**Kick-off: pallet-lifting mobile robot**

Our warehouse customers move full pallets between pick stations by hand truck and can't staff the night shift. We need a low mobile robot that drives itself under a waiting pallet, lifts it, carries it off and sets it down. Plan on 200 a year.

**Load.** 1,200 kg including the pallet, with its centre up to 1.2 m above the floor and 50 mm off the middle. Pallets are 1,200 x 1,000 mm with a perimeter base. They wait on existing stands: 900 mm clear between the uprights, pallet underside 290 mm above the floor. A lift should take 10 s at most.

**Size.** With its pallet carrier removed, the lowered robot must fit under 215 mm, so that we can offer other carriers. It must turn on the spot, loaded, within 1.8 m. Mass is limited to 250 kg by customers' goods lifts.

**Driving.** 1.8 m/s on the level, either end first, and 4% ramps fully loaded. Nothing may hang lower than 8 mm, because of joint covers and loose strapping.

**Duty.** 12 hours of mixed work on a charge, then an unattended recharge within 2.5 hours, with a hand-plugged cable as a fallback. Halls are unheated, -5 to 40 °C, and floors are sometimes wet. People will step on the ends: allow 500 N.

**Safety.** ISO 3691-4 for driverless trucks, and ISO 13854 for finger gaps (25 mm).

**Cost.** Aim for a works cost of €15,000, with no more than €30,000 tied up in tooling.

**Who makes it.** We are a mid-sized handling-equipment maker with our own machining, fabrication, finishing and assembly. Regional suppliers offer castings, forgings, extrusions, plastic and rubber mouldings, printed parts, gears and electronics.

## Design

**What the brief fixes**

1. **Height.** The pallet's underside is at 290 mm. Everything must pass below that when lowered and rise well above it when lifted. I choose a 60 mm stroke. The carrier's top runs from 247 to 307 mm, so the pallet clears its stand by 17 mm.

2. **Loads.** I budget 227 kg for the robot, so the laden total is 1,427 kg, or 14.0 kN. A 4% ramp takes 560 N. Rolling at an assumed 1.5% takes 210 N. Together that is 770 N.

**Steering and grip in a 170 mm body**

3. **Two central drive wheels, steered by their speed difference.** The robot then turns about its middle, and the pallet's 1,562 mm diagonal sets the turning circle. A steered drive needs a turning ring above the wheel. With a 140 mm wheel under a top plate at 165 mm, only 25 mm remains for it.

4. **A rocker on each side, not springs.** Each rocker joins a drive wheel to a front caster; the rear casters are fixed to the frame.
   - The brakes can slow the laden robot with 1.7 kN. At a friction of 0.5 that needs 3.4 kN on the drive wheels. Springs that strong would lift the empty robot, which weighs 2.2 kN.
   - Rockers share out whatever weight there is. The pivot lies 240 mm from the wheel and 177 mm from the caster. The drive wheels get 417/657 × 177/417 = 27%, or 3.8 kN.
   - Each caster then carries about 260 kg standing, against a rating of 500 kg. In a full stop with the load off-centre, a front caster takes an estimated 460 kg front end first, and a rear one some 480 kg rear end first; their supplier has to confirm that the rating covers this at 1.8 m/s.
   - The rocker's tongue stops in a window of the frame after 2.2° each way. That allows 12.6 mm of wheel travel against the casters; a 4% ramp edge needs about 8 mm.

5. **Drive on one axis.** Motor, brake, encoder and reducer fit in 186 mm, from just inside the central channel's wall to the rocker.
   - Need: 770 N × 0.07 m / 2 = 27 N m per wheel.
   - Supply: 2.4 N m × 15 × 0.95 = 34 N m continuous.
   - At 4,100 rpm the wheel turns at 273 rpm, which is 2.0 m/s.
   - A frameless motor in our own turned housing keeps the drive short. Two back-to-back taper roller bearings carry the overhung wheel.
   - The housing is 112 mm across. The rocker and hub around it reach 59 mm below the axle, which leaves 11 mm to the floor.

**Lifting from a lying position**

6. **Four short scissors, each pushed by a level actuator.** The bought actuator's body is 205 mm long, so it can't stand in this robot. Special upright jacks would have to be developed for 800 a year, against the cost aim. One large central scissor would take the battery's place.

7. **Rod force.** It peaks with the deck down, when the links stand at 32°. Load, deck and carrier put about 3.0 kN on each lift, so the rod needs 3.0 / tan 32° = 4.8 kN. With the load 50 mm off to one side, the two lifts there take 4.0 kN each and their rods need 6.4 kN. The actuator gives 10 kN. If the load rocks onto two lifts, each needs 9.6 kN before friction, so the margin is then gone. But a pallet needn't ride that low: it meets the carrier at 290 mm, 43 mm up, where the links stand at 53° and two lifts need 6.0 / tan 53° = 4.5 kN each. So the lifts' control halts every descent at 38 mm, just below the stand's height, and raises the deck 2 mm again. It goes on down only if the motors' current shows the deck empty. This routine has still to be written and tried out. At 38 mm the links stand at 50°, and two lifts need 6.0 / tan 50° = 5.0 kN each. The rod moves 68 mm at 9 mm/s, which takes 7.5 s.

8. **Links.** They are 8 mm S355, 160 mm between end pins, and deepest at the middle pin, where they bend most. The harder-worked link sees 72 N m on 1,750 mm³ beside its bush hole, or 41 MPa in bending; the off-centre load makes that 55 MPa.

**Holding the pallet and finding the stand**

9. **Removable carrier.** A welded tube frame stands on four feet directly over the lift heads. If the two side tubes carry the whole load, each end of a cross tube takes a quarter: 2,943 N × 0.257 m = 756 N m. At the foot's hole its section modulus is 9.2 cm³, which gives 82 MPa, or 92 MPa on the heavier side when the load sits 50 mm off.

10. **Guide rails.** The carrier is 861 mm wide over its rails, so 19 mm remains on each side of the stand. The rails' ends turn in by 24° to lead the robot in. Four posts rise 29 mm into the pallet's openings and catch it if it slips. Lowered, they reach 276 mm and pass 14 mm under the pallet.

11. **Deck.** It is 6 mm aluminium. Steel would add 15 kg and use most of the 23 kg in hand. Spare holes take other carriers.

**Frame, covers and tooling money**

12. **Frame.** Laser-cut S355 of mostly 4 and 6 mm, located by tabs and welded. It needs no casting patterns, and changes cost only a new cutting file. Two spines form the central channel for battery and electronics.

13. **Covers.** The blue end covers are vacuum-formed ABS. At 400 a year, an injection mould for a part 760 mm wide would take a large share of the tooling budget. Forming asks for 3° of draft and rounded edges. A 3 mm steel shelf with rubber rests backs each cover against a foot. Camera bezels and light strips are printed, which also avoids moulds.

**Power, sight and cables**

14. **Battery.** 48 V, 60 Ah, with a heater for cold halls. Twelve hours allow 2,880 Wh / 12 = 240 W on average. Two copper shoes under the nose charge it at a dock; a socket takes the hand-plugged cable. At 32 A, a full charge takes 1.9 h plus the final taper.

15. **Safety.** Two 275° laser scanners stand at opposite corners and look out through a slot around the ends. They and four stop buttons act through a safety controller on two contactors and the drive's torque-off inputs.

16. **Cables.** Battery leads are 16 mm² for 50 A. Most looms pass the walls through grommets or edge strip, and they stay clear of the scissors. Splash guards close the spines' arches beside the motors, and the floor has drain holes.

**Making**

- Frame: cut, weld, ream the rocker pivots, drill and tap the top plate's screw blocks through a jig, then powder coat.
- Lift cheeks: weld to their bars first, then mill roller tracks and pin holes in line.
- Shafts, axles, hubs, pins and motor housings: turn; grind the running seats of shafts, axles, hubs and pins.
- Tyres: mould polyurethane onto grooved, knurled and primed steel rims.
- Carrier: saw, drill and weld tube; bolt on plain aluminium rails.
- Buy: actuators, reducers, motor parts, brakes, casters, bearings, battery, scanners, computer and controllers.

**Assembly and service**

1. Build each lift with its actuator, lower it in, screw it loosely from below and bolt its anchor.
2. Lower in each rocker with its caster and push its pin home.
3. Raise the closed motor from below; fit hub and wheel from the side. They come out the same way.
4. Fit the rear casters, electrics, bands, scanners and cameras; lay the looms and test the stop circuit.
5. Close lids, skirts, top plate and end covers.
6. Fit the deck, which lines up the four lifts, and tighten their screws from below. Then fit bellows, carrier and posts.

**Check against the brief**

- 1,200 kg: met by the calculations above while all four lifts share the load; proof load to be tested.
- High, off-centre load: brakes and rolling drag together slow the laden robot at 1.35 m/s², which moves the weight less than 190 mm forward, inside the pivots at 240 mm. Met against tipping; the casters' rating at 1.8 m/s is still to be confirmed.
- Stands: met, with 14 mm over the posts, 17 mm of lift-off and 19 mm each side. These gaps need level floors and careful parking.
- Lift time: met, 7.5 s (limit 10 s).
- Height without carrier: met, 189 mm (limit 215 mm).
- Turning: met, 1.56 m (limit 1.8 m).
- Mass: not yet shown. The 227 kg is only a budget, 23 kg under the limit; the parts' weights have to be added up before release, and the first robot weighed.
- Speed: met, 2.0 m/s (1.8 m/s asked). Ramp: met, 34 N m against 27.
- Ground clearance: met, 11 mm at the drives (8 mm asked).
- 12 hours and the 2.5 h recharge: to be tested.
- Cold, 40 °C heat in the closed body, wet floors and the 500 N step: to be tested.
- Finger gap: met between lowered carrier and body, 27 mm (25 mm asked). The bellows' two frames close to 13 mm behind their cloth: not met. A pressure-sensitive edge around the upper frame must stop the deck when it meets a finger, and be soft enough to let the finger out, as a stop leaves the lifts without power; its profile beside the folded cloth and its cable's way off the moving deck have to be worked out, then tested.
- ISO 3691-4: not met while part of each flank goes unwatched; the rest is to be tested. Braking rear end first unloads the drive wheels to an estimated 3.0 kN, less than the 3.4 kN that full braking needs at a friction of 0.5, so they may slide, above all on a wet floor. The scanners' protective fields are set to cover the laden stopping distance measured there and down a 4% ramp, which takes more room in the aisles. The side walls also hide a narrow wedge along each flank from the scanners; a further safety sensor on each flank must watch it, at extra cost, and disregard a stand's uprights while the robot docks. The slot above the skirt is 30 mm high and 30 mm deep; a sensor that fits it, and its place there, have to be found.
- Cost: not costed, neither the works cost against €15,000 nor the tooling against €30,000; both need suppliers' prices and our own shop hours before release. Bought actuators, the welded sheet frame, formed covers and printed small parts serve it.

The model that follows has neither the bellows' edge nor the flank sensors. Both also need safety inputs, and all 24 pins of the safety controller's signal plug are taken, so a larger controller or an added safe input module has to be chosen. The edge, the sensors and this choice hold up the robot's release, as do the casters' rating, the lifts' descent routine, the adding up of weights, the costing and measuring the stopping distance for the fields.

design.py (build123d, millimetres) builds the pieces and their assembly, and ends with product, the parts list, where each made piece names the folder of its shop programs. Its other words: bodies: what moves as one, the first standing still; joins: how the copies of a body hold; joints: a tree, each at 0 in the pose drawn; stops: copies that meet at the end of a range; loops: pins that close a linkage; couples: gears, screws, belts and cables; rolls: how it runs on the floor; order: each copy with the way it comes from, and how far; show: about six seconds of the product at work; along: threaded on before the wire is fixed; slings: cloth or cord fast to two bodies; carries: the load of its use; yearly: how many are made in a year; spec: the ratings, loads, sizes and flows of such a product; drives: what moves each axis; tools: tool points with their payload; harnesses: wires and cables with their ends, holds and runs, cut to length. Part 1 of 4:

FILE: design.py
"""Ultra-low pallet-lifting mobile robot: two central drive wheels, four casters and four scissor lifts under one deck."""
import functools
import math

from build123d import *


# Body. x runs across, y along; the end pieces are drawn at +y and turned round for the front.
HALF_W, NOSE_Y, HEIGHT = 380, 666, 170
BELLY_Z, BAND_TOP, COVER_Z = 35, 94, 126
KNUCKLE, CORNER_Y, CORNER_R = (231, 651), 604, 68
WAIST = (377, 64)  # the top plate is widest here; its edge runs on to the knuckle
SHOULDER_FALL = 10.5  # degrees, outward from that edge
SKIN_T, SKIN_R, THIN_T = 2, 2, 1.5
BAND_Y, COVER_SIDE_Y, PLATE_Y = 473, 489, 535
BAND_ARCH_X, BAND_ARCH_Z, BAND_NOTCH_X, BAND_NOTCH_Z, BAND_SCREW = 200, 47, 110, (54, 51), (501, 65)
BAND_TAB_W, BAND_TAB_L, BAND_TAB_HOLE = 28, 22, 14
SKIRT_Y, SKIRT_Z, SKIRT_TOP, SKIRT_SCREW_X, SKIRT_SCREW_Y = 470, 32, 96, 364, (-460, -320, 130, 460)
SKIRT_LIP_Y, SKIRT_LIP_W, SKIRT_SLIT_H = (-57, 320), 14, 8
FLAP_Y, FLAP_TOP, FLAP_PIVOT, FLAP_PIN_D, HINGE_W = (-280, -86), 82, (370, 42), 4, 13
HINGE_SCREW_Z, MAGNET_Z, MAGNET_D, MAGNET_T, FINGER_NOTCH = (56, 66), 75, 4, 2, 15
STOP_X, STOP_Z, STOP_HOLE = 262, 65, 16.2
CAMERA_Z, CAMERA_W, CAMERA_H, CAMERA_SCREW_X = 75, 90, 25, 22.5
BEZEL_TOP_W, BEZEL_LOW_W, BEZEL_Z, BEZEL_BACK, BEZEL_FOOT, BEZEL_LID_SCREW = 136, 116, 57, 639, (16, 631), (45, 635)
PORT_X, SOCKET_X, PORT_Z, SOCKET_HOLE, SOCKET_SCREW = 150, -152, 71, 24, 13
LID_Z, LID_SCREWS = 89, [(-205, 600), (200, 590), (-340, 530)]
COVER_T, COVER_DRAFT, COVER_EDGE_R, COVER_TRIM = 2.5, 3, 4, 10  # upright walls get draft
COVER_DIP, COVER_DIP_Z = [(170, 149), (199, 161)], (157, 165)  # half widths of floor and brim, nose then back; floor heights
COVER_SCREW, COVER_SEAT_Z, NOTCH_X, NOTCH_W, LAMP_Z, LAMP_HOLE = (130, 592), 160.5, (0, 91), 16, 137, 8.2
STRIP = [(226, 662), (201, 662), (166, 542), (257, 551), (332, 523), (332, 548), (250, 580), (217, 577)]
STRIP_Z, STRIP_R, STRIP_END_R, STRIP_T, STRIP_GAP = 131, 4.5, 10, 4, 0.15
LIGHT_AT, LIGHT_TURN, LIGHT_ARM, LIGHT_W, LIGHT_SPREAD, LIGHT_SCREW, LIGHT_POST = (226, 566), 42, 72, 22, 60, 20, 16
SHELF_T, SHELF_TOP, SHELF_TAB_Y, SHELF_SCREWS = 3, 158, 648, [(x, 150) for x in (-170, -105, 105, 170)]
REST_AT, REST_D, REST_H = (105, 628), 25, 28  # rubber under the blue cover's nose
SCANNER_AT, SCANNER_W, SCANNER_Z, SCANNER_FEET = (305, 551), 104, 52, [(38, 0), (-30, 34), (-30, -34)]

# Frame
BASE_T, PLATE_T, WALL_T, HEAVY_T = 4, 5, 4, 6
FLOOR_Z, ROOF_Z = BELLY_Z + BASE_T, HEIGHT - PLATE_T
SPINE_X, LIFT_WALL_X, BAY_WALL_X, SIDE_WALL_X = 88, 212, 260, 346
BRIDGE_Y, CROSS_Y, END_Y, END_WING_X = 80, 345, 519, 290
WINDOW_X, WINDOW_Y = (94, 210, 245), (86, 345, 517)
PLUG_AT, PLUG_D, PLATE_NOTCH_X = (25, 288), 20, 195
DRAIN_AT, DRAIN_D, KEY_HOLE = (104, 300), 10, 12
BLOCK_W, BLOCK_H = 20, 12
CORNER_BLOCK_Y = CROSS_Y + WALL_T + BLOCK_W / 2  # this block ties the cross wall straight to the top plate
PLATE_SCREWS = [(215, BRIDGE_Y - BLOCK_W / 2), *[(LIFT_WALL_X + WALL_T + BLOCK_W / 2, y) for y in (CORNER_BLOCK_Y, 465)]]
SHOULDER_SCREWS, SIDE_SLOT = [(330, 64), (262, 478)], (455, 115)
BRIDGE_SLOT, SPINE_SLOTS = (177, 135, 158, 32), [(134, 136, 76, 34), (285, 136, 76, 34)]  # cable ways
EDGING_T, EDGING_LIP, EDGING_ENDS = 1, 3, (250, 190)  # the strip in a bridge slot, and where it ends below and above
CABLE_HOLE, BAY_HOLE, CROSS_HOLE, END_HOLES = 28, (110, 62), (240, 132), [(-236, 70), (-236, 144)]
TIE_SLOT, TIE_BRIDGE, CLIP_H, CLIP_Z = (9, 6), 8, 6, BRIDGE_SLOT[1] + BRIDGE_SLOT[3] / 2
CLIPS = {"Rear bridge wall-1": (198, 231, 245), "Rear bridge wall-2": (-198, -245), "Front bridge wall-1": (231, 245), "Front bridge wall-2": (-245,),
         "Middle bridge-1": (40,)}
SPINE_TIES = [(205, 100), (305, 100)]
BAY_TIES, LIFT_WALL_TIES, END_TIES = [(190, 142), (290, 142), (150, 62)], [(415, 138)], [(-110, 74), (110, 74)]

# Wheels and rockers
WHEEL_D, WHEEL_W, WHEEL_X, RIM_D = 140, 50, 293, 124
AXLE_Z = WHEEL_D / 2
CASTER_X, CASTER_Y, CASTER_D, CASTER_W = 297, 417, 65, 40
CASTER_H, CASTER_TRAIL, CASTER_PLATE, CASTER_PITCH, CASTER_SWEEP, CASTER_T, PAD_T = 98, 30, (92, 76), (76, 52), 70, 9, 10
TWIN_W, TWIN_CROWN = 19, 1.2  # each caster has two crowned wheels, which roll round each other as it swivels
ROCKER_X, ROCKER_T, ROCKER_TOP, PIVOT_D, BOSS_D = 270, 12, 152, 20, 36
ROCKER_HEEL_Z = CASTER_H + 1  # the arm's heel lies against the pad's edge, just clear of the caster's plate
PIVOT = (-240, 136)  # the frame stands between here and the rear casters; a laden brake stop brings its weight to -190 at most
PIN_HEAD_D, PIN_HEAD_T, PIN_NOTCH_R, KEEPER_R = 28, 4, 3.7, 15  # a screw's head in its notch keeps the pin from turning
TONGUE_Z, TONGUE_PLAY = (100, 126), 12.5  # the rocker's tongue stops both ways in a window of the rear bridge wall
TONGUE_Y = BRIDGE_Y + HEAVY_T + 2
MOTOR_ARCH, MOTOR_ARCH_Z, WHEEL_ARCH = 62, 76, 74
GUARD_X, GUARD_T, GUARD_RIM, GUARD_BEAD = 79.5, 1.5, 5, 1
WHEEL_COVER_Y, WHEEL_COVER_Z, WHEEL_COVER_SCREWS = 102, (82, 148), [(y, 88) for y in (-94, 94)]
BOSS_X = (BAY_WALL_X + HEAVY_T + 2, SIDE_WALL_X - 2)

# Drive: each piece is drawn about z, from its inboard face; these are those faces' distances from the robot's middle.
MOTOR_D, CAP_X, BRAKE_COVER_X, SHIELD_X, HOUSING_X, REDUCER_X = 112, 84, 93, 152, 160, 218
DRIVE_PCD, RATIO = 101, 15
STATOR_D, STATOR_L, STATOR_X, STATOR_BORE, ROTOR_BORE = 85, 23, 176, 63, 51
BRAKE_D, BRAKE_L, BRAKE_PCD, BRAKE_BORE, COVER_BORE = 87, 36.3, 72, 14, 90
SHAFT_X, SHAFT_END_X, BALL_X, BALL = 104, 238, (154, 206), (17, 35, 10)  # bearing 6003
TAPER, TAPER_X, SEAL_D, SEAL_W, SEAL_LEAD = (25, 47, 15), (282, 301.5), 35, 7, 3.5  # bearing 32005
HUB_X, HUB_FLANGE_T, HUB_D, HUB_SPIGOT = 267, 7, 62, 60
AXLE_X, AXLE_END_D, AXLE_FLANGE_X, AXLE_FLANGE_D, WEB_X, WHEEL_PCD, WHEEL_PILOT = 243, 22, 328, 72, 336, 56, 30
KEY_X, AXLE_KEY_X, CARRIER_HUB_D = (141, 228), 257.5, 40
RIM_GROOVES, RIM_GROOVE_W, RIM_GROOVE_DEPTH = (14, 32), 4, 1.5  # they key the tyre
BRAKE_X, ENCODER_D, ENCODER_L, ENCODER_BORE, ENCODER_SCREW = SHIELD_X - 2, 38, 12, 10, 23
GLAND_X, GLAND_ANGLE, GLAND_SEAT = (107, 130, 173), 45, 54.5  # encoder, brake and phases
LEAD_SLOT, LEAD_SEAL_T, LEAD_D = 12, 6, 5

# Lift: drawn at +y about its own middle plane
LIFT_X, HEAD_W, HEAD_Y, CROSS_TUBE_Y, DECK_SCREW_Y = 152, 70, (301, 515), 456, (319, 343, 416)
LIFT_STROKE, LIFT_NOW = 60, 5
LINK_L, LINK_W, LINK_T, PIN_D, BUSH_D, ROLLER_D, CHEEK_T, CHEEK_H = 160, 30, 8, 15, 17, 26, 8, 46
FIXED_Y, EYE_Y, EYE_W, CHEEK_Y, FOOT_T, HEAD_T = 497, 110, 24, 340, 8, 12
FOOT_SCREWS = [(x, y) for x in (-15, 15) for y in (356, 500)]  # tightened from below once the deck has lined the four lifts up
PIN_PLAY, ANCHOR_HOLE = 0.05, 12.3
WELD_PLAY, SHIM_T = 0.8, 0.5  # play between welded lugs; a shim lies under each circlip
LOW_PIN_Z = FLOOR_Z + CHEEK_H / 2
DECK_Z = HEIGHT + LIFT_NOW
HIGH_PIN_Z = DECK_Z - CHEEK_H / 2


def slider_y(lift):
    """Where the scissor's sliding pins stand when the deck is so far up."""
    return FIXED_Y - math.sqrt(LINK_L**2 - (HIGH_PIN_Z - LOW_PIN_Z + lift - LIFT_NOW) ** 2)


SLIDER_Y = slider_y(LIFT_NOW)
CENTRE_PIN = ((SLIDER_Y + FIXED_Y) / 2, (LOW_PIN_Z + HIGH_PIN_Z) / 2)
LINK_ANGLE = math.degrees(math.asin((HIGH_PIN_Z - LOW_PIN_Z) / LINK_L))
INNER_LINK_X = HEAD_W / 2 + 1.1
OUTER_LINK_X = INNER_LINK_X + LINK_T + 1.1
ACTUATOR_MOTOR, ACTUATOR_Y, ACTUATOR_LEAD = (70, 80, 37), (131, 236, 336), (70, 102)  # motor's offset, height and radius; gear case and tube ends

# Deck, bellows and pallet adapter
DECK_W, DECK_L, DECK_T, DECK_HOLE, DECK_HOLE_AT, RIM_BAR = 486, 1032, 6, 44, (124, 395), 10
BELLOWS_W, BELLOWS_L, BELLOWS_R, FOLD_DEPTH, FOLDS, FRAME_T = 520, 1066, 18, 14, 4, 3
RIM_SCREW_Y, RIM_SCREW_X = (-480, -160, 160, 480), (-150, 150)
FOOT_FRAME_SCREWS = [(-253, 0), (253, 0)] + [(x, y) for x in (-145, 145) for y in (-526, 526)]
DECK_MARKS, DECK_MIDDLE_MARKS = [(125, 165), (190, 165)], (390, 455, 495)  # fixing holes for other load carriers
FINGER_GAP = 27  # between the lowered adapter and the body; ISO 13854 asks 25
ADAPTER_X, ADAPTER_Y, TAPER_Y, ADAPTER_TAPER, ADAPTER_Z = 424, 600, 500, 24, DECK_Z + FINGER_GAP
TUBE_H, TUBE_W, TUBE_WALL, CROSS_TUBE_W, CROSS_TUBE_WALL = 50, 30, 2.5, 70, 4
ADAPTER_TOP = ADAPTER_Z + TUBE_H
RAIL_H, RAIL_T, RAIL_R, RAIL_SCREW_Y, RAIL_END_SCREWS = 38, 6, 10, (-470, -235, 0, 235, 470), (30, 85)
RIVET_HOLE, RIVET_NUT_HT = 7, 0.6  # hole and head of the rails' M5 rivet nuts
SLEEVE_D, FOOT_SINK = 22, 19
POST_X, POST_D, POST_H, POST_HEAD_D, POST_HEAD_T = 125, 30, 29, 46, 6
POST_NUT_HOLE, POST_NUT_HEAD, POST_NUT_HT = 11, 16, 1.5  # its M8 rivet nut
POST_SINK, POST_SINK_D, POST_RECESS_D = 9, 15, POST_NUT_HEAD + 0.5
PALLET_W, PALLET_L, PALLET_H = 1000, 1200, 162
PLANK_W, PLANK_T, PLANK_GAP, PLANK_GAPS = 120, 20, 20, 6  # its deck
RUNNER_W, RUNNER_T, END_BLOCK_L = 95, 22, 160

# Electrics
BATTERY_W, BATTERY_L, BATTERY_H, BATTERY_SCREW = 156, 520, 120, (42, 142)  # its end screws lie under the front blue cover
BOARD_W, BOARD_L, BOARD_T, BOARD_Y, BOARD_POST = 160, 140, 1.6, 318, 8
BOARD_SCREWS = [(x, y) for x in (-75, 75) for y in (-65, 0, 65)] + [(0, 0)]
UNITS = {  # on the floor: middle, size, and one of its two screws
    "Fuse holder": ((-40, 58), (56, 22, 18), (34, 0)),
    "Contactor": ((-52, 116), (44, 36, 40), (0, 23)),
    "Traction drive": ((0, 196), (124, 84, 26), (68, 0)),
    "Computer": ((-30, 454), (104, 100, 36), (0, 56)),
    "Safety controller": ((56, 454), (46, 100, 40), (0, 56)),
    "Inertial sensor": ((52, 58), (30, 24, 14), (21, 0)),
}
PLUG_SIZES = {"MR60": (19, 8), "XT60": (15.5, 8.2), "XT90": (21, 10), "RJ45": (13.5, 13), "USB-A": (13, 6), "SMA": (6.4, 6.4), "Mini-Fit 2x1": (9.6, 5.4),
              **{f"Micro-Fit 2x{n}": (3 * n + 0.9, 6.9) for n in range(1, 13)}}
SOCKETS = {  # in the units' tops, about their middles
    "Traction drive": {"bus": ("XT60", 0, 30), "control": ("Micro-Fit 2x6", 28, 30),
                       **{f"{use} {k}": (plug, side * x, y) for k, side in enumerate((1, -1))
                          for use, plug, x, y in (("phases", "MR60", 34, -4), ("brake", "Micro-Fit 2x1", 54, -28), ("encoder", "Micro-Fit 2x3", 36, -32))}},
    "Computer": {"supply": ("Micro-Fit 2x2", -4, -42), "service": ("RJ45", 36, 26), "scanner 0": ("RJ45", 36, 6), "camera 0": ("USB-A", 36, -12),
                 "network": ("RJ45", 36, 42), "scanner 1": ("RJ45", 10, 16), "camera 1": ("USB-A", 10, -2),
                 **{f"aerial {k}": ("SMA", 12 * k - 38, -16) for k in range(3)}},
    "Safety controller": {"signals": ("Micro-Fit 2x12", 0, -38), "network": ("RJ45", 10, 42)},
    "Inertial sensor": {"signals": ("Micro-Fit 2x2", -6, 0)},
}
BATTERY_SIGNAL_X, CHARGE_AT = 26, (18, 56)
CONTACTOR_PITCH, FLANGE_T = 104, 4
PANEL_Y, PANEL_Z, PANEL_SCREWS = (-263, -103), (40, 88), [(y, z) for y in (-257, -109) for z in (46, 82)]
KEY_SWITCH_AT, ROCKER_SWITCH_AT, BUTTON_AT, ISOLATOR_AT = (-127, 63), [(-156, 63), (-190, 63)], [(-218, 58), (-241, 71)], (-141, 64)
SHOE_X, SHOE_W, SHOE_Y, SHOE_SCREW, INSULATOR_T, INSULATOR_SCREW = 72, 76, 596, (22, 634), 8, (26, 580)
PILLAR_Y, PILLAR_D, PILLAR_H, WASHER_T, SPRING_WASHER_T = 608, 14, 10, 0.8, 1.2

CLEAR = {3: 3.4, 4: 4.5, 5: 5.5, 6: 6.6, 8: 9, 12: 13}  # clearance holes, ISO 273
PITCH = {3: 0.5, 4: 0.7, 5: 0.8, 6: 1, 8: 1.25, 10: 1.5, 12: 1.75}
SIDES = (1, -1)
CUT = Mode.SUBTRACT
UP, DOWN, RIGHT, LEFT, OUT, IN = (0, 0, 1), (0, 0, -1), (1, 0, 0), (-1, 0, 0), (0, 1, 0), (0, -1, 0)


# ---------------------------------------------------------------- features

def four(*points):
    """The points, mirrored into all four quarters."""
    return [(sx * x, sy * y) for x, y in points for sy in SIDES for sx in SIDES]


def facing(point, way):
    """The place at a point whose z axis points that way, with its x axis level."""
    across = Vector(UP).cross(Vector(way))
    return Plane(origin=point, x_dir=across if across.length > 1e-9 else RIGHT, z_dir=way).location


def block(x0, x1, y0, y1, z0, z1, mode=Mode.ADD):
    with Locations(((x0 + x1) / 2, (y0 + y1) / 2, (z0 + z1) / 2)):
        Box(abs(x1 - x0), abs(y1 - y0), abs(z1 - z0), mode=mode)


def rod(d, z0, z1, *places, mode=Mode.ADD):
    """A cylinder from z0 to z1 along each place's z axis."""
    with Locations(*[place * Pos(0, 0, (z0 + z1) / 2) for place in places or [Pos()]]):
        Cylinder(d / 2, abs(z1 - z0), mode=mode)


def drill(d, depth, *places):
    """Holes into the faces at these places."""
    rod(d, -depth, 0, *places, mode=CUT)


def countersink(m, depth, *places):
    """Holes for ISO 10642 screws."""
    with Locations(*places):
        CounterSinkHole(CLEAR[m] / 2, 1.12 * m, depth, 90)


def outline(points, plane=Plane.XY, radius=0):
    """A polygon on a plane; a point's third number rounds that corner."""
    with BuildSketch(plane) as shape:
        with BuildLine():
            Polyline([p[:2] for p in points], close=True)
        make_face()
        for p in points:
            if r := p[2] if len(p) > 2 else radius:
                fillet(shape.vertices().sort_by_distance((*p[:2], 0))[0], r)
    return shape.sketch


def both_halves(points):
    return points + [(-p[0], *p[1:]) for p in points[::-1]]


def rounded(w, h, r, place=Plane.XY):
    with BuildSketch(place) as shape:
        SlotOverall(w, h) if 2 * r >= h else RectangleRounded(w, h, r)
    return shape.sketch


def turn(*profile, mode=Mode.ADD):
    """Revolves (diameter, z) points about z."""
    revolve(outline([(d / 2, z) for d, z in profile], Plane.XZ), Axis.Z, mode=mode)


def break_ends(part, size=0.5):
    """Lead-in chamfers on both end faces of a turned piece."""
    rims = part.edges().filter_by(GeomType.CIRCLE).group_by(Axis.Z)
    chamfer(rims[0] + rims[-1], size)


def lead_in(part, d, z, size=0.5):
    """Chamfers the round edges of that diameter at height z."""
    chamfer(part.edges().filter_by(GeomType.CIRCLE).filter_by(lambda e: abs(e.radius - d / 2) + abs(e.arc_center.Z - z) < 1e-3), size)


def arch(radius, z, x0, x1, mode=CUT):
    """A round-topped doorway across x, on the drive axle's line."""
    rod(2 * radius, x0, x1, facing((0, 0, z), RIGHT), mode=mode)
    block(x0, x1, -radius, radius, 0, z, mode)


def circle_of(pcd, count, z, start=0, way=UP):
    return [Rot(0, 0, start + 360 * k / count) * facing((pcd / 2, 0, z), way) for k in range(count)]


# ---------------------------------------------------------------- skin

NOSE_R = (KNUCKLE[0] ** 2 + (NOSE_Y - KNUCKLE[1]) ** 2) / (2 * (NOSE_Y - KNUCKLE[1]))
FLANK = Vector(HALF_W - KNUCKLE[0], CORNER_Y - KNUCKLE[1]).normalized()
CREASE = Vector(WAIST[0] - KNUCKLE[0], WAIST[1] - KNUCKLE[1]).normalized()


def crease_x(y):
    return KNUCKLE[0] + (y - KNUCKLE[1]) * CREASE.X / CREASE.Y


def shoulder_plane(z, side=1):
    """The sloping plane that passes the top plate's edge at height z."""
    fall = math.radians(SHOULDER_FALL)
    return Plane(origin=(side * KNUCKLE[0], KNUCKLE[1], z), z_dir=(-side * CREASE.Y * math.sin(fall), CREASE.X * math.sin(fall), math.cos(fall)))


def on_flank(side, z):
    """On the slanted part of the end band, under or at a stop button."""
    y = KNUCKLE[1] + (STOP_X - KNUCKLE[0]) * FLANK.Y / FLANK.X
    return facing((side * STOP_X, y, z), (-side * FLANK.Y, FLANK.X, 0))


def on_nose(x, z):
    reach = math.sqrt(NOSE_R**2 - x**2)
    return facing((x, NOSE_Y - NOSE_R + reach, z), (x, reach, 0))


def band_tab_screw(side, z):
    return Pos((on_flank(side, z) * Pos(0, 0, -BAND_TAB_HOLE)).position)


def end_plan(inset, back_y, z):
    """The plan of one end, from back_y outward: side, corner, flank, knuckle, a short straight and the curved nose."""
    lean = math.asin((KNUCKLE[0] - 12) / NOSE_R)
    radial, normal = Vector(math.sin(lean), math.cos(lean)), Vector(-FLANK.Y, FLANK.X)
    arc_end = Vector(0, NOSE_Y - NOSE_R) + radial * (NOSE_R - inset)
    flank = Axis(Vector(*KNUCKLE) - normal * inset, FLANK)
    knuckle = flank.intersect(Axis(arc_end, (radial.Y, -radial.X, 0)))
    corner = flank.intersect(Axis((HALF_W - inset, 0, 0), OUT))
    half = [(HALF_W - inset, back_y), (corner.X, corner.Y, CORNER_R - inset), (knuckle.X, knuckle.Y, CORNER_R - inset), (arc_end.X, arc_end.Y)]
    with BuildSketch(Plane.XY.offset(z)) as plan:
        with BuildLine():
            nose = ThreePointArc(arc_end, (0, NOSE_Y - inset), (-arc_end.X, arc_end.Y))
            Line(nose @ 1, nose @ 0)
        make_face()
        add(outline(both_halves(half)))
    return plan.sketch


def bezel_face(grow, y):
    half = [(BEZEL_LOW_W / 2 + grow, BEZEL_Z - grow, 12), (BEZEL_TOP_W / 2 + grow, BAND_TOP)]
    return outline(both_halves(half), Plane.XZ.offset(-y))


def socket_screws(z):
    return [Pos(s * SOCKET_SCREW, s * SOCKET_SCREW, z) for s in SIDES]


def end_band(ports):
    with BuildPart() as band:
        extrude(end_plan(0, BAND_Y, BELLY_Z), BAND_TOP - BELLY_Z, dir=UP)
        extrude(end_plan(SKIN_T, BAND_Y - 1, BELLY_Z), BAND_TOP - BELLY_Z, dir=UP, mode=CUT)
        block(-BAND_ARCH_X, BAND_ARCH_X, CORNER_Y, NOSE_Y + 1, BELLY_Z, BAND_ARCH_Z, CUT)
        for side, top in zip(SIDES, BAND_NOTCH_Z):
            block(side * BAND_NOTCH_X, side * BAND_ARCH_X, CORNER_Y, NOSE_Y + 1, BELLY_Z, top, CUT)
        extrude(bezel_face(-2, CORNER_Y), 80, dir=OUT, mode=CUT)
        for side in SIDES:
            foot = on_flank(side, FLOOR_Z)
            with Locations(foot * Pos(0, 0, -SKIN_T / 2)):  # a tab, bent in between two reliefs, lies on the base plate
                Box(BAND_TAB_W + 2 * SKIN_T, 12, 2 * SKIN_T, mode=CUT)
            tab = [(0, 6), (0, 0, SKIN_R + SKIN_T), (BAND_TAB_L, 0), (BAND_TAB_L, SKIN_T), (SKIN_T, SKIN_T, SKIN_R), (SKIN_T, 6)]
            extrude(outline(tab, Plane(foot * Rot(0, 90, 0))), BAND_TAB_W / 2, both=True)
            drill(CLEAR[4], SKIN_T, band_tab_screw(side, FLOOR_Z + SKIN_T))
            drill(STOP_HOLE, SKIN_T, on_flank(side, STOP_Z))
            extrude(rounded(12, CLEAR[5], 3, facing((side * HALF_W, *BAND_SCREW), (side, 0, 0))), -SKIN_T, mode=CUT)
        if ports:
            extrude(rounded(38, 17, 1, on_nose(PORT_X, PORT_Z)), 5, both=True, mode=CUT)
            drill(SOCKET_HOLE, 5, on_nose(SOCKET_X, PORT_Z) * Pos(0, 0, 1))
            drill(CLEAR[3], 5, *[on_nose(SOCKET_X, PORT_Z) * p for p in socket_screws(1)])
    return band.part


def make_front_band():
    return end_band(ports=True)


def make_rear_band():
    return end_band(ports=False)


def cover_seam(past, back=0):
    """The right half of the blue cover's inner edge, drawn on past the side."""
    corner = Vector(crease_x(PLATE_Y + 2), PLATE_Y + 2)
    tip = Vector(HALF_W, COVER_SIDE_Y) + (Vector(HALF_W, COVER_SIDE_Y) - corner).normalized() * past
    return (tip.X, tip.Y - back), (corner.X, corner.Y - back)


@functools.cache
def cover_body(inset, bottom=COVER_Z):
    """The blue cover as a solid before it is trimmed, so far inside its outer face."""
    lean = math.tan(math.radians(COVER_DRAFT))
    with BuildSketch(Plane.XY.offset(bottom)) as plan:
        add(end_plan(0, COVER_SIDE_Y - COVER_TRIM, 0))
        add(outline(both_halves([*cover_seam(1, COVER_TRIM)])), mode=CUT)
        if inset:
            offset(amount=(COVER_Z - bottom) * lean - inset, kind=Kind.INTERSECTION)
    with BuildPart() as body:
        add(Solid.extrude_taper(plan.sketch.face(), (0, 0, HEIGHT - inset - bottom), COVER_DRAFT))
        for side in SIDES:
            split(bisect_by=shoulder_plane(HEIGHT, side).offset(-inset), keep=Keep.BOTTOM)
        add(cover_dip(inset), mode=CUT)
        tops = [e for f in body.faces() if f.normal_at().Z > 0.5 for e in f.edges()]
        fillet([e for k, e in enumerate(tops) if e in tops[:k]], 12)  # the creases
        walls = [f for f in body.faces() if abs(f.normal_at().Z) < 0.1 and f.normal_at().Y > -0.1]
        tops = [e for f in body.faces() if f.normal_at().Z > 0.5 for e in f.edges()]
        fillet([e for f in walls for e in f.edges() if e in tops], COVER_EDGE_R + 0.5 - inset)
        with Locations(*[(side * COVER_SCREW[0], COVER_SCREW[1], COVER_SEAT_Z - inset) for side in SIDES]):  # level screw seats
            Cone(6 + inset / 2, 12 + inset / 2, 6, align=(Align.CENTER, Align.CENTER, Align.MIN), mode=CUT)
    return body.part


def cover_dip(inset):
    """The shallow trough between the two light strips."""
    (floor, brim), (nose_z, back_z) = COVER_DIP, COVER_DIP_Z
    with BuildPart() as dip:
        block(-KNUCKLE[0], KNUCKLE[0], END_Y, NOSE_Y + 5, COVER_Z, HEIGHT + 1)
        split(bisect_by=Plane(origin=(0, NOSE_Y, nose_z), z_dir=(0, back_z - nose_z, NOSE_Y - PLATE_Y)).offset(-inset))
        for side in SIDES:
            a, b, c = Vector(side * brim[0], NOSE_Y, HEIGHT), Vector(side * brim[1], PLATE_Y, HEIGHT), Vector(side * floor[0], NOSE_Y, nose_z)
            split(bisect_by=Plane(origin=a, z_dir=(c - a).cross(b - a) * side).offset(-inset))
    return dip.part


def strip_prism(side, gap):
    """The room that a light strip takes in the cover, less a glue gap."""
    (x0, y0), (x1, y1) = STRIP[0], STRIP[-1]
    with BuildPart() as prism:
        with BuildSketch(Plane.XY.offset(STRIP_Z + gap)):
            add(outline(STRIP, radius=STRIP_R))
            if gap:
                offset(amount=-gap)
        extrude(amount=HEIGHT - STRIP_Z + 1, dir=UP)
        edge = Plane(facing((x0, y0, STRIP_Z), (x0 - x1, y0 - y1, 0)))  # the tail's outer corner is round
        extrude(outline([(gap, gap, STRIP_END_R - gap), (12, gap), (12, -1), (-1, -1), (-1, 12), (gap, 12)], edge), 30, dir=-edge.z_dir, mode=CUT)
    return prism.part if side > 0 else mirror(prism.part, Plane.YZ, mode=Mode.PRIVATE)


def make_end_cover():
    with BuildPart() as cover:
        add(cover_body(0))
        add(cover_body(COVER_T, COVER_Z - 1), mode=CUT)
        tip, corner = cover_seam(40)
        extrude(outline(both_halves([tip, (*corner, 8)])), HEIGHT + 1, dir=UP, mode=CUT)
        for side in SIDES:
            add(strip_prism(side, 0), mode=CUT)
            drill(CLEAR[4], 2 * COVER_T, Pos(side * COVER_SCREW[0], COVER_SCREW[1], COVER_SEAT_Z + 1))
        with BuildSketch(Plane.XZ.offset(-NOSE_Y - 1)):
            with Locations(*[(x, LAMP_Z - 10) for x in NOTCH_X]):
                SlotCenterToCenter(20, NOTCH_W, rotation=90)
        extrude(amount=15, mode=CUT)
    return cover.part


def light_strip(side):
    with BuildPart() as strip:
        add(cover_body(0))
        add(strip_prism(side, STRIP_GAP), mode=Mode.INTERSECT)
        add(cover_body(STRIP_T), mode=CUT)
    return strip.part


def make_right_light_strip():
    return light_strip(1)


def make_left_light_strip():
    return light_strip(-1)


def shoulder_body(inset):
    with BuildPart() as body:
        block(KNUCKLE[0], HALF_W - inset, 124, PLATE_Y, COVER_Z, ROOF_Z - inset)
        split(bisect_by=shoulder_plane(ROOF_Z).offset(-inset), keep=Keep.BOTTOM)
        slope = body.faces().filter_by(lambda f: 0.5 < f.normal_at().Z < 0.999)[0]
        fillet(slope.edges().sort_by(SortBy.LENGTH)[-2:], SKIN_R + SKIN_T - inset)
    return body.part


def make_shoulder_cover():
    """One sheet: an upright web, two sloping wings with a tab each, and a middle flange under the top plate."""
    (mid_x, mid_y), (tab_x, tab_y) = SHOULDER_SCREWS
    tab = Vector(crease_x(tab_y + 3), tab_y + 3)
    inward = Vector(CREASE.Y, -CREASE.X)
    lip = [tab + CREASE * along + inward * deep for along, deep in ((-22, -2), (-22, 24), (22, 24), (22, -2))]
    with BuildPart() as shoulder:
        add(shoulder_body(0))
        add(shoulder_body(SKIN_T), mode=CUT)
        keep = [(HALF_W + 10, 0), (HALF_W + 10, COVER_SIDE_Y - 1), (HALF_W - 4, COVER_SIDE_Y - 1), (crease_x(PLATE_Y - 1) + 2, PLATE_Y - 1),
                *[(p.X, p.Y) for p in lip], (crease_x(100) + 2, 100)]
        wing = shoulder_plane(ROOF_Z)
        extrude(outline([tuple(wing.to_local_coords(wing.intersect(Axis((x, y, 0), UP))))[:2] for x, y in keep], wing), 50, both=True, mode=Mode.INTERSECT)
        block(HALF_W - SKIN_T, HALF_W, 0, 124, COVER_Z, ROOF_Z - 11)
        flange = [(HALF_W, COVER_Z), (HALF_W, ROOF_Z, SKIN_R + SKIN_T), (mid_x - 12, ROOF_Z), (mid_x - 12, ROOF_Z - SKIN_T),
                  (HALF_W - SKIN_T, ROOF_Z - SKIN_T, SKIN_R), (HALF_W - SKIN_T, COVER_Z)]
        extrude(outline(flange, Plane.XZ), 121, dir=OUT)
        block(HALF_W - SKIN_T, HALF_W, 83, 87, 134, 154, CUT)
        drill(6.4, SKIN_T, Pos(mid_x, mid_y, ROOF_Z), Pos(tab_x, tab_y, ROOF_Z))  # M5 clinch nuts
        mirror(about=Plane.XZ)
    return shoulder.part


def skirt(side):
    with BuildPart() as sheet:
        inner, lip_x, (y0, y1) = SIDE_WALL_X + WALL_T + SKIN_T + 1, HALF_W - SKIRT_LIP_W, SKIRT_LIP_Y
        section = [(HALF_W, SKIRT_Z, 0), (HALF_W, SKIRT_TOP, SKIN_R + SKIN_T), (inner, SKIRT_TOP, 0), (inner, SKIRT_TOP - SKIN_T, 0),
                   (HALF_W - SKIN_T, SKIRT_TOP - SKIN_T, SKIN_R), (HALF_W - SKIN_T, SKIRT_Z, 0)]
        extrude(outline([(side * x, z, r) for x, z, r in section], Plane.XZ), SKIRT_Y, both=True)
        block(side * inner, side * HALF_W, FLAP_Y[0] - 1, FLAP_Y[1] + 1, SKIRT_Z, FLAP_TOP + 1, CUT)
        root = SKIRT_Z + SKIRT_SLIT_H  # beside the wheel the lower edge is bent in, between two slits
        block(side * inner, side * HALF_W, y0 - SKIN_T, y1 + SKIN_T, SKIRT_Z, root, CUT)
        lip = [(HALF_W, root, 0), (HALF_W, SKIRT_Z, SKIN_R + SKIN_T), (lip_x, SKIRT_Z, 0), (lip_x, SKIRT_Z + SKIN_T, 0),
               (HALF_W - SKIN_T, SKIRT_Z + SKIN_T, SKIN_R), (HALF_W - SKIN_T, root, 0)]
        extrude(outline([(side * x, z, r) for x, z, r in lip], Plane.XZ.offset(-y0)), y1 - y0, dir=OUT)
        drill(CLEAR[5], SKIN_T, *[Pos(side * SKIRT_SCREW_X, y, SKIRT_TOP) for y in SKIRT_SCREW_Y])
    return sheet.part


def make_right_skirt():
    return skirt(1)


def make_left_skirt():
    return skirt(-1)


FLAP_OUT, FLAP_HALF, FLAP_MID = HALF_W - FLAP_PIVOT[0], (FLAP_Y[1] - FLAP_Y[0]) / 2, sum(FLAP_Y) / 2


def make_flap():
    """Drawn about its pivot, which lies along y."""
    top = FLAP_TOP - FLAP_PIVOT[1]
    with BuildPart() as flap:
        half = [(FLAP_OUT, FLAP_HALF, 2 * THIN_T), (-6, FLAP_HALF, 0), (-6, FLAP_HALF - THIN_T, 0), (FLAP_OUT - THIN_T, FLAP_HALF - THIN_T, THIN_T)]
        extrude(outline(half + [(x, -y, r) for x, y, r in half[::-1]], Plane.XY.offset(top)), top + 8, dir=DOWN)
        extrude(outline(both_halves([(20, top - FINGER_NOTCH, 5), (28, top + 1)]), Plane.YZ), FLAP_OUT, dir=RIGHT, mode=CUT)
        rod(FLAP_PIN_D + 0.4, -FLAP_HALF, FLAP_HALF, facing((0, 0, 0), OUT), mode=CUT)
    return flap.part


def make_hinge_block():
    """Carries the flap's pin and magnet."""
    back, front = SIDE_WALL_X + WALL_T - FLAP_PIVOT[0], FLAP_OUT - THIN_T
    top = FLAP_TOP - FLAP_PIVOT[1] - 1
    with BuildPart() as hinge:
        extrude(outline([(back, -front), (front, -front, front + 0.5), (front, top), (back, top)], Plane.XZ), HINGE_W / 2, both=True)
        rod(FLAP_PIN_D, -HINGE_W / 2, HINGE_W / 2, facing((0, 0, 0), OUT), mode=CUT)  # for an ISO 8746 grooved pin
        with Locations(*[facing((front, 0, z - FLAP_PIVOT[1]), RIGHT) for z in HINGE_SCREW_Z]):
            CounterBoreHole(CLEAR[4] / 2, 3.8, front - back - 16)
        drill(MAGNET_D + 0.3, MAGNET_T, facing((front, 0, MAGNET_Z - FLAP_PIVOT[1]), RIGHT))
    return hinge.part


def make_camera_bezel():
    back = NOSE_Y + 2 - CAMERA_H
    with BuildPart() as bezel:
        loft([bezel_face(0, NOSE_Y), bezel_face(-3, NOSE_Y + 4)])
        extrude(bezel_face(-2.4, NOSE_Y), SKIN_T, dir=IN)
        face = facing((0, back, CAMERA_Z), OUT)
        extrude(rounded(CAMERA_W + 4.6, CAMERA_H + 4.6, 15, facing((0, BEZEL_BACK, CAMERA_Z), OUT)), NOSE_Y - BEZEL_BACK)
        for side in SIDES:
            block(side * (BEZEL_LID_SCREW[0] - 8), side * (BEZEL_LID_SCREW[0] + 4), BEZEL_LID_SCREW[1] - 4, back, LID_Z - 12, LID_Z)
        block(-80, 80, BEZEL_BACK, NOSE_Y - SKIN_T, LID_Z, BAND_TOP, CUT)  # the lid lies here
        block(-22, 22, BEZEL_BACK, back, FLOOR_Z, BEZEL_Z + 4)
        block(-22, 22, BEZEL_FOOT[1] - 6, BEZEL_BACK, FLOOR_Z, FLOOR_Z + 4)
        extrude(rounded(CAMERA_W + 0.6, CAMERA_H + 0.6, 13, face), 30, mode=CUT)
        loft([rounded(CAMERA_W + 0.6, CAMERA_H + 0.6, 13, face * Pos(0, 0, 23)), rounded(CAMERA_W + 14, CAMERA_H + 2, 14, face * Pos(0, 0, 27))], mode=CUT)
        extrude(rounded(18, 12, 3, face), -20, mode=CUT)  # the camera's plug
        drill(CLEAR[3], 20, *[face * Pos(side * CAMERA_SCREW_X, 0) for side in SIDES])
        drill(CLEAR[4], 4, *[Pos(side * BEZEL_FOOT[0], BEZEL_FOOT[1], FLOOR_Z + 4) for side in SIDES])
        drill(2.8, 12, *[Pos(side * BEZEL_LID_SCREW[0], BEZEL_LID_SCREW[1], LID_Z) for side in SIDES])
    return bezel.part


SCANNER_PLACE = Pos(*SCANNER_AT, SCANNER_Z) * Rot(0, 0, 45)


def make_end_lid():
    """The floor of the scanner slot."""
    with BuildPart() as lid:
        extrude(end_plan(SKIN_T + 0.5, BAND_Y, LID_Z), SKIN_T, dir=UP)
        block(-END_WING_X - 1, HALF_W, BAND_Y, END_Y + WALL_T + 0.5, LID_Z, BAND_TOP, CUT)
        with Locations(SCANNER_PLACE * Pos(20, -20, 40)):
            Box(SCANNER_W + 44, SCANNER_W + 44, 20, mode=CUT)
        drill(CLEAR[5], SKIN_T, *[Pos(x, y, LID_Z + SKIN_T) for x, y in LID_SCREWS])
        drill(4, SKIN_T, *[Pos(side * BEZEL_LID_SCREW[0], BEZEL_LID_SCREW[1], LID_Z + SKIN_T) for side in SIDES])
        for side in SIDES:
            block(side * 98, side * 101, 595, 645, LID_Z, BAND_TOP, CUT)
    return lid.part


PLUGS = [Pos(side * PLUG_AT[0], PLUG_AT[1], HEIGHT) for side in SIDES]


def make_top_plate():
    inner, narrow, wide = WINDOW_X
    with BuildPart() as plate:
        with BuildSketch(Plane.XY.offset(ROOF_Z)):
            add(outline([(0, 0), (WAIST[0], 0), WAIST, (crease_x(PLATE_Y), PLATE_Y, 3), (0, PLATE_Y)]))
            add(outline([(inner, WINDOW_Y[0]), (wide, WINDOW_Y[0]), (wide, WINDOW_Y[1]), (narrow, WINDOW_Y[1]), (narrow, WINDOW_Y[2]), (inner, WINDOW_Y[2])],
                        radius=2.5), mode=CUT)
            with Locations((250, WAIST[1]), (227, 502), (PLATE_NOTCH_X, PLATE_Y)):
                SlotOverall(24, 16, rotation=90, mode=CUT)
            with Locations((290, WAIST[1])):  # takes a lifting key
                RectangleRounded(20, 9, 3, mode=CUT)
                RectangleRounded(9, 20, 3, mode=CUT)
            mirror(about=Plane.YZ)
            mirror(about=Plane.XZ)
        extrude(amount=PLATE_T, dir=UP)
        drill(PLUG_D, PLATE_T, *PLUGS)
        countersink(6, PLATE_T, *[Pos(x, y, HEIGHT) for x, y in four(*PLATE_SCREWS)])
        countersink(5, PLATE_T, *[Pos(x, y, HEIGHT) for x, y in four(*SHOULDER_SCREWS)])
        drill(3, PLATE_T, *[Pos(x, y, HEIGHT) for x, y in FOOT_FRAME_SCREWS])
    return plate.part


# ---------------------------------------------------------------- deck and pallet adapter

DECK_TOP = DECK_Z + DECK_T
RIM_TOP = DECK_TOP + RIM_BAR
RIM_X, RIM_Y = (DECK_W - RIM_BAR) / 2, (DECK_L - RIM_BAR) / 2
RIM_SCREWS = [(side * RIM_X, y) for side in SIDES for y in RIM_SCREW_Y] + [(x, side * RIM_Y) for side in SIDES for x in RIM_SCREW_X]


def make_deck_plate():
    with BuildPart() as deck:
        extrude(rounded(DECK_W, DECK_L, 2), DECK_T)
        drill(DECK_HOLE, DECK_T, *[Pos(x, y, DECK_T) for x, y in four(DECK_HOLE_AT)])
        drill(CLEAR[12], DECK_T, *[Pos(x, y, DECK_T) for x, y in four((LIFT_X, CROSS_TUBE_Y))])
        countersink(6, DECK_T, *[Pos(x, y, DECK_T) for x, y in four(*[(LIFT_X, y) for y in DECK_SCREW_Y])])
        drill(9, DECK_T, *[Pos(x, y, DECK_T) for x, y in four(*DECK_MARKS)], *[Pos(0, side * y, DECK_T) for y in DECK_MIDDLE_MARKS for side in SIDES])
        drill(3, DECK_T, *[Pos(x, y, DECK_T) for x, y in RIM_SCREWS])
    return deck.part


def rim_bar(length, holes):
    with BuildPart() as bar:
        Box(length, RIM_BAR, RIM_BAR)
        drill(CLEAR[3], RIM_BAR, *[Pos(x, 0, RIM_BAR / 2) for x in holes])
    return bar.part


def make_side_rim():
    return rim_bar(DECK_L - 2 * RIM_BAR - 1, RIM_SCREW_Y)


def make_end_rim():
    return rim_bar(DECK_W - 2, RIM_SCREW_X)


def bellows_ring(inset, z):
    return rounded(BELLOWS_W - 2 * inset, BELLOWS_L - 2 * inset, max(BELLOWS_R - inset, 3), Plane.XY.offset(z))


def make_upper_bellows_frame():
    with BuildPart() as frame:
        extrude(bellows_ring(0, 0), FRAME_T)
        extrude(bellows_ring((BELLOWS_W - DECK_W) / 2 + RIM_BAR + 2, 0), FRAME_T, mode=CUT)
        countersink(3, FRAME_T, *[Pos(x, y, FRAME_T) for x, y in RIM_SCREWS])
    return frame.part


def make_lower_bellows_frame():
    with BuildPart() as frame:
        extrude(bellows_ring(0, 0), FRAME_T)
        extrude(bellows_ring(FOLD_DEPTH, 0), FRAME_T, mode=CUT)
        countersink(3, FRAME_T, *[Pos(x, y, FRAME_T) for x, y in FOOT_FRAME_SCREWS])
    return frame.part


def make_bellows():
    step = (RIM_TOP - HEIGHT - FRAME_T) / (2 * FOLDS)
    with BuildPart() as bellows:
        for cloth, mode in ((0, Mode.ADD), (2, CUT)):
            loft([bellows_ring(cloth + (0 if k % 2 else FOLD_DEPTH - 2), k * step) for k in range(2 * FOLDS + 1)], ruled=True, mode=mode)
    return bellows.part


def box_tube(w, h, wall, y0, y1):
    """Rectangular hollow section, EN 10219, along y."""
    extrude(rounded(w, h, 2 * wall, Plane.XZ.offset(-y0)), y1 - y0, dir=OUT)
    extrude(rounded(w - 2 * wall, h - 2 * wall, wall, Plane.XZ.offset(-y0)), y1 - y0, dir=OUT, mode=CUT)


def mitre(y, way, angle):
    """Saws a tube off through (0, y); the cut moves along y by tan(angle) times x."""
    split(bisect_by=Plane(origin=(0, y, 0), z_dir=(-way * math.tan(math.radians(angle)), way, 0)), keep=Keep.BOTTOM)


TAPER_RAD = math.radians(ADAPTER_TAPER)
SIDE_TUBE_X = ADAPTER_X - TUBE_W / 2
SIDE_TUBE_Y = TAPER_Y - TUBE_W / 2 * math.tan(TAPER_RAD / 2)
END_TUBE_Y, END_MITRE = ADAPTER_Y - TUBE_W / 2, (90 - ADAPTER_TAPER) / 2
CORNER_TUBE_L = (END_TUBE_Y - SIDE_TUBE_Y) / math.cos(TAPER_RAD)
CORNER_TUBE_PLACE = Pos(SIDE_TUBE_X, SIDE_TUBE_Y) * Rot(0, 0, ADAPTER_TAPER)
END_TUBE_X = SIDE_TUBE_X - CORNER_TUBE_L * math.sin(TAPER_RAD)


def make_side_tube():
    with BuildPart() as tube:
        box_tube(TUBE_W, TUBE_H, TUBE_WALL, -TAPER_Y - 5, TAPER_Y + 5)
        for way in SIDES:
            mitre(way * SIDE_TUBE_Y, way, way * ADAPTER_TAPER / 2)
        drill(RIVET_HOLE, 2 * TUBE_WALL, *[facing((TUBE_W / 2, y, 0), RIGHT) for y in RAIL_SCREW_Y])
    return tube.part


def make_corner_tube():
    with BuildPart() as tube:
        box_tube(TUBE_W, TUBE_H, TUBE_WALL, -TUBE_W, CORNER_TUBE_L + TUBE_W)
        mitre(0, -1, -ADAPTER_TAPER / 2)
        mitre(CORNER_TUBE_L, 1, END_MITRE)
        drill(RIVET_HOLE, 2 * TUBE_WALL, *[facing((TUBE_W / 2, y, 0), RIGHT) for y in RAIL_END_SCREWS])
    return tube.part


def make_end_tube():
    with BuildPart() as tube:
        box_tube(TUBE_W, TUBE_H, TUBE_WALL, -ADAPTER_X, ADAPTER_X)
        for way in SIDES:
            mitre(way * END_TUBE_X, way, way * END_MITRE)
    return tube.part


def make_cross_tube():
    with BuildPart() as tube:
        box_tube(CROSS_TUBE_W, TUBE_H, CROSS_TUBE_WALL, TUBE_W - ADAPTER_X, ADAPTER_X - TUBE_W)
        drill(SLEEVE_D, TUBE_H, *[Pos(0, side * LIFT_X, TUBE_H / 2) for side in SIDES])
        drill(POST_NUT_HOLE, 2 * CROSS_TUBE_WALL, *[Pos(0, side * POST_X, TUBE_H / 2) for side in SIDES])
    return tube.part


def rail_screws():
    """On the right rail's outer face, about the tubes' mid-height."""
    slanted = [CORNER_TUBE_PLACE * facing((TUBE_W / 2 + RIVET_NUT_HT + RAIL_T, y, 0), RIGHT) for y in RAIL_END_SCREWS]
    return [facing((ADAPTER_X + RIVET_NUT_HT + RAIL_T, y, 0), RIGHT) for y in RAIL_SCREW_Y] + slanted + [Rot(180, 0, 0) * p for p in slanted]


def make_guide_rail():
    back, knee = ADAPTER_X + RIVET_NUT_HT, TAPER_Y + RIVET_NUT_HT * math.tan(TAPER_RAD / 2)  # it lies on the rivet nuts' heads
    tip_x = back - (ADAPTER_Y - knee) * math.tan(TAPER_RAD)
    half = [(back, knee, RAIL_R), (tip_x, ADAPTER_Y, 0), (tip_x + RAIL_T * math.cos(TAPER_RAD), ADAPTER_Y + RAIL_T * math.sin(TAPER_RAD), 0),
            (back + RAIL_T, knee + RAIL_T * math.tan(TAPER_RAD / 2), RAIL_R + RAIL_T)]
    with BuildPart() as rail:
        extrude(outline(half + [(x, -y, r) for x, y, r in half[::-1]], Plane.XY.offset(-TUBE_H / 2)), RAIL_H, dir=UP)
        countersink(5, RAIL_T, *rail_screws())
    return rail.part


def make_adapter_foot():
    """Stands on the deck over a lift head and reaches into the cross tube, where the screw's head lies sunk.."""
    high = ADAPTER_TOP - DECK_TOP - FOOT_SINK
    with BuildPart() as foot:
        rod(40, 0, ADAPTER_Z - DECK_TOP)
        rod(SLEEVE_D - 0.2, 0, high)
        drill(CLEAR[12], high, Pos(0, 0, high))
        break_ends(foot)
    return foot.part


def make_pallet_post(drilled=True):
    """Stands on a cross tube, as a last catch: if the pallet slips, its bottom board runs under the head and stops at the shank."""
    with BuildPart() as post:
        rod(POST_D, 0, POST_H)
        rod(POST_HEAD_D, POST_H - POST_HEAD_T, POST_H)
        break_ends(post, 1)
        lead_in(post, POST_HEAD_D, POST_H - POST_HEAD_T, 1)
        if drilled:
            with Locations((0, 0, POST_H)):
                CounterBoreHole(CLEAR[8] / 2, POST_SINK_D / 2, POST_SINK)
            drill(POST_RECESS_D, POST_NUT_HT, facing((0, 0, 0), DOWN))  # the rivet nut's head centres it
    return post.part


def make_pallet():
    """Perimeter-base block pallet, 1200 x 1000. Of its nine deck boards, two butt at each end."""
    x, y, deck = PALLET_W / 2, PALLET_L / 2, PALLET_H - PLANK_T
    with BuildPart() as pallet:
        for x0 in (-x, -RUNNER_W / 2, x - RUNNER_W):  # a bottom board, a stringer and three blocks
            block(x0, x0 + RUNNER_W, -y, y, 0, RUNNER_T)
            block(x0, x0 + RUNNER_W, -y, y, deck - RUNNER_T, deck)
            for y0, y1 in ((-y, END_BLOCK_L - y), (-RUNNER_W / 2, RUNNER_W / 2), (y - END_BLOCK_L, y)):
                block(x0 + 1, x0 + RUNNER_W - 1, y0 + 1, y1 - 1, RUNNER_T, deck - RUNNER_T)
        for side in SIDES:
            block(-x, x, side * y, side * (y - RUNNER_W), 0, RUNNER_T)
        with BuildSketch(Plane.XY.offset(deck)):
            Rectangle(PALLET_W, PALLET_L)
            with GridLocations(0, PLANK_W + PLANK_GAP, 1, PLANK_GAPS):
                Rectangle(PALLET_W, PLANK_GAP, mode=CUT)
        extrude(amount=PLANK_T)
    return pallet.part

# ---------------------------------------------------------------- welded frame

SPINE_MID, LIFT_WALL_MID, BAY_MID, SIDE_WALL_MID = SPINE_X + WALL_T / 2, LIFT_WALL_X + WALL_T / 2, BAY_WALL_X + HEAVY_T / 2, SIDE_WALL_X + WALL_T / 2
BRIDGE_MID, CROSS_MID, END_MID = BRIDGE_Y + HEAVY_T / 2, CROSS_Y + WALL_T / 2, END_Y + WALL_T / 2
TAB_L, SPINE_TABS, BAY_TABS, BRIDGE_TABS, END_TABS = 30, (-420, -200, 200, 420), (170, 290), (120, 220), (-150, 150)
LIFT_WALL_TABS, SIDE_TABS, CROSS_TAB, LUG_TAB = (380, 480), (-325, 200), 236, 107
LUG_X = (EYE_W + WELD_PLAY + CHEEK_T) / 2
END_WINDOWS = [(0, 56, 70, 22), (0, 142, 50, 20), *[(x, z, CABLE_HOLE, CABLE_HOLE) for x, z in END_HOLES]]  # cable ways
ROCKER_MID = ROCKER_X + ROCKER_T / 2
CASTER_SCREWS = four((CASTER_PITCH[0] / 2, CASTER_PITCH[1] / 2))


def wall(plane, t, points, windows=(), ties=(), tabs=()):
    """An upright plate about its middle plane, with windows, pairs of slots for cable ties, and tabs that locate it in the base plate."""
    with BuildSketch(plane) as flat:
        add(outline(points))
        for u in tabs:
            with Locations((u, FLOOR_Z)):
                Rectangle(TAB_L, 2 * BASE_T - 1)
        for u, z, w, h in windows:
            with Locations((u, z)):
                Circle(w / 2, mode=CUT) if w == h else RectangleRounded(w, h, 6, mode=CUT)
        for u, z in ties:
            with Locations((u, z)), GridLocations(0, TIE_BRIDGE + TIE_SLOT[1], 1, 2):
                SlotOverall(*TIE_SLOT, mode=CUT)
    extrude(flat.sketch, t / 2, both=True)


def panel(u0, u1, top=ROOF_Z):
    return [(u0, FLOOR_Z), (u1, FLOOR_Z), (u1, top), (u0, top)]


def unit_places(name):
    x, y = UNITS[name][0]
    return [Pos(x + k * CONTACTOR_PITCH, y, FLOOR_Z) for k in range(2 if name == "Contactor" else 1)]


ENDS = [Rot(0, 0, 180), Pos()]  # front, rear
UNIT_SCREWS = [p * Pos(s * screw[0], s * screw[1], FLANGE_T) for name, (_, _, screw) in UNITS.items() for p in unit_places(name) for s in SIDES]
LIFTS = [Pos(sx * LIFT_X, 0) * Rot(0, 0, 90 - 90 * sy) for sx, sy in four((1, 1))]  # rear right, rear left, front right, front left
SKIRT_POSTS = [Pos(side * SKIRT_SCREW_X, y, FLOOR_Z) for side in SIDES for y in SKIRT_SCREW_Y]
LID_POSTS = [end * Pos(x, y, FLOOR_Z) for end in ENDS for x, y in LID_SCREWS]
BOARD_POSTS = [Pos(x, BOARD_Y + y, FLOOR_Z) for x, y in BOARD_SCREWS]
BEZEL_FEET = [end * Pos(side * BEZEL_FOOT[0], BEZEL_FOOT[1], FLOOR_Z) for end in ENDS for side in SIDES]
BAND_FEET = [end * band_tab_screw(side, FLOOR_Z) for end in ENDS for side in SIDES]
SCANNER_SPACERS = [end * SCANNER_PLACE * Pos(x, y, FLOOR_Z - SCANNER_Z) for end in ENDS for x, y in SCANNER_FEET]
LIFT_FEET = [lift * Pos(x, y, FLOOR_Z) for lift in LIFTS for x, y in FOOT_SCREWS]
SHOES = [ENDS[0] * Pos(side * SHOE_X, 0) for side in SIDES]
INSULATOR_FEET = [shoe * Pos(side * INSULATOR_SCREW[0], INSULATOR_SCREW[1], FLOOR_Z) for shoe in SHOES for side in SIDES]
BATTERY_END = BATTERY_L - END_Y
BATTERY_FEET = [Pos(x, BATTERY_END + 12, FLOOR_Z) for x in (52, 70)]


def underneath(places):
    """On the belly, below these places on the floor."""
    return [place * Pos(0, 0, -BASE_T) * Rot(180, 0, 0) for place in places]


def make_base_plate():
    with BuildPart() as plate:
        with BuildSketch(Plane.XY.offset(BELLY_Z)):
            add(end_plan(SKIN_T + 0.5, 0, 0))
            with Locations((0, NOSE_Y)):
                Rectangle(2 * BAND_ARCH_X, 44, mode=CUT)
            mirror(about=Plane.XZ)
            with Locations(*four((CASTER_X, CASTER_Y + 2))):  # a rocker's caster moves outward as it rises
                Circle(CASTER_SWEEP, mode=CUT)
            for side in SIDES:
                half = [(GUARD_X + GUARD_T, MOTOR_ARCH), (WHEEL_X - 3, MOTOR_ARCH), (WHEEL_X - 3, WHEEL_ARCH), (HALF_W + 5, WHEEL_ARCH)]  # motor and wheel
                add(outline([(side * x, y) for x, y in half] + [(side * x, -y) for x, y in half[::-1]], radius=2), mode=CUT)
                with Locations((side * (SIDE_WALL_X + WALL_T + 20), FLAP_MID)):
                    Rectangle(40, 2 * FLAP_HALF + 44, mode=CUT)
                with Locations((side * SHOE_X, -NOSE_Y)):
                    RectangleRounded(SHOE_W + 10, 2 * (NOSE_Y - SHOE_Y + 5), 3, mode=CUT)
            for spots, size in (([(s * SPINE_MID, y) for s in SIDES for y in SPINE_TABS], (WALL_T, TAB_L)),
                                (four(*[(BAY_MID, y) for y in BAY_TABS]), (HEAVY_T, TAB_L)),
                                (four(*[(LIFT_WALL_MID, y) for y in LIFT_WALL_TABS]), (WALL_T, TAB_L)),
                                ([(s * SIDE_WALL_MID, y) for s in SIDES for y in SIDE_TABS], (WALL_T, TAB_L)),
                                (four(*[(LIFT_X + s * LUG_X, LUG_TAB) for s in SIDES]), (CHEEK_T, TAB_L)),
                                (four((CROSS_TAB, CROSS_MID)), (TAB_L, WALL_T)),
                                (four(*[(x, BRIDGE_MID) for x in BRIDGE_TABS]), (TAB_L, HEAVY_T)),
                                ([(x, s * END_MID) for s in SIDES for x in END_TABS], (TAB_L, WALL_T))):
                with Locations(*spots):
                    Rectangle(size[0] + 0.3, size[1] + 0.3, mode=CUT)
        extrude(amount=BASE_T, dir=UP)
        drill(4, BASE_T, *BAND_FEET, *INSULATOR_FEET, *BATTERY_FEET, *BEZEL_FEET, *[p * Pos(0, 0, -FLANGE_T) for p in UNIT_SCREWS])
        drill(3, BASE_T, *BOARD_POSTS)
        countersink(5, BASE_T, *underneath(SCANNER_SPACERS + SKIRT_POSTS + LID_POSTS))
        drill(CLEAR[8], BASE_T, *LIFT_FEET)
        drill(DRAIN_D, BASE_T, *[Pos(x, y, FLOOR_Z) for x, y in four(DRAIN_AT)])
    return plate.part


def make_spine():
    with BuildPart() as spine:
        wall(Plane.YZ, WALL_T, panel(-END_Y, END_Y), SPINE_SLOTS, SPINE_TIES, SPINE_TABS)
        arch(MOTOR_ARCH, MOTOR_ARCH_Z, -WALL_T, WALL_T)
    return spine.part


def make_splash_guard():
    """Bedded in sealant over the spine's arch, it shuts the electrical bay off from the floor and the wheel."""
    with BuildPart() as guard:
        arch(MOTOR_ARCH + GUARD_RIM, MOTOR_ARCH_Z, GUARD_X, SPINE_X, mode=Mode.ADD)
        arch(MOTOR_ARCH, MOTOR_ARCH_Z, GUARD_X + GUARD_T, SPINE_X)
        split(bisect_by=Plane.XY.offset(FLOOR_Z + GUARD_BEAD))  # a soft bead seals its foot, so that it takes none of the frame's load
    return guard.part


def rocker_notch(bottom):
    extrude(rounded(ROCKER_T + 6, 2 * (HEIGHT - bottom), 4, facing((ROCKER_MID, 0, HEIGHT), OUT)), HEAVY_T, both=True, mode=CUT)


def bridge_wall(notched):
    step, low = SHOULDER_SCREWS[0][0] - 15, ROOF_Z - SKIN_T - 0.5
    with BuildPart() as plate:
        wall(Plane.XZ, HEAVY_T, [(SPINE_X + WALL_T, FLOOR_Z), (SIDE_WALL_X, FLOOR_Z), (SIDE_WALL_X, low), (step, low), (step - 3, ROOF_Z),
                                 (SPINE_X + WALL_T, ROOF_Z)],
             [BRIDGE_SLOT], tabs=BRIDGE_TABS)
        if notched:
            rocker_notch(66)
        else:
            window = facing((ROCKER_MID, 0, sum(TONGUE_Z) / 2), OUT)
            extrude(rounded(ROCKER_T + 6, TONGUE_Z[1] - TONGUE_Z[0] + 2 * TONGUE_PLAY, 2, window), HEAVY_T, both=True, mode=CUT)
    return plate.part


def make_rear_bridge_wall():
    return bridge_wall(notched=False)
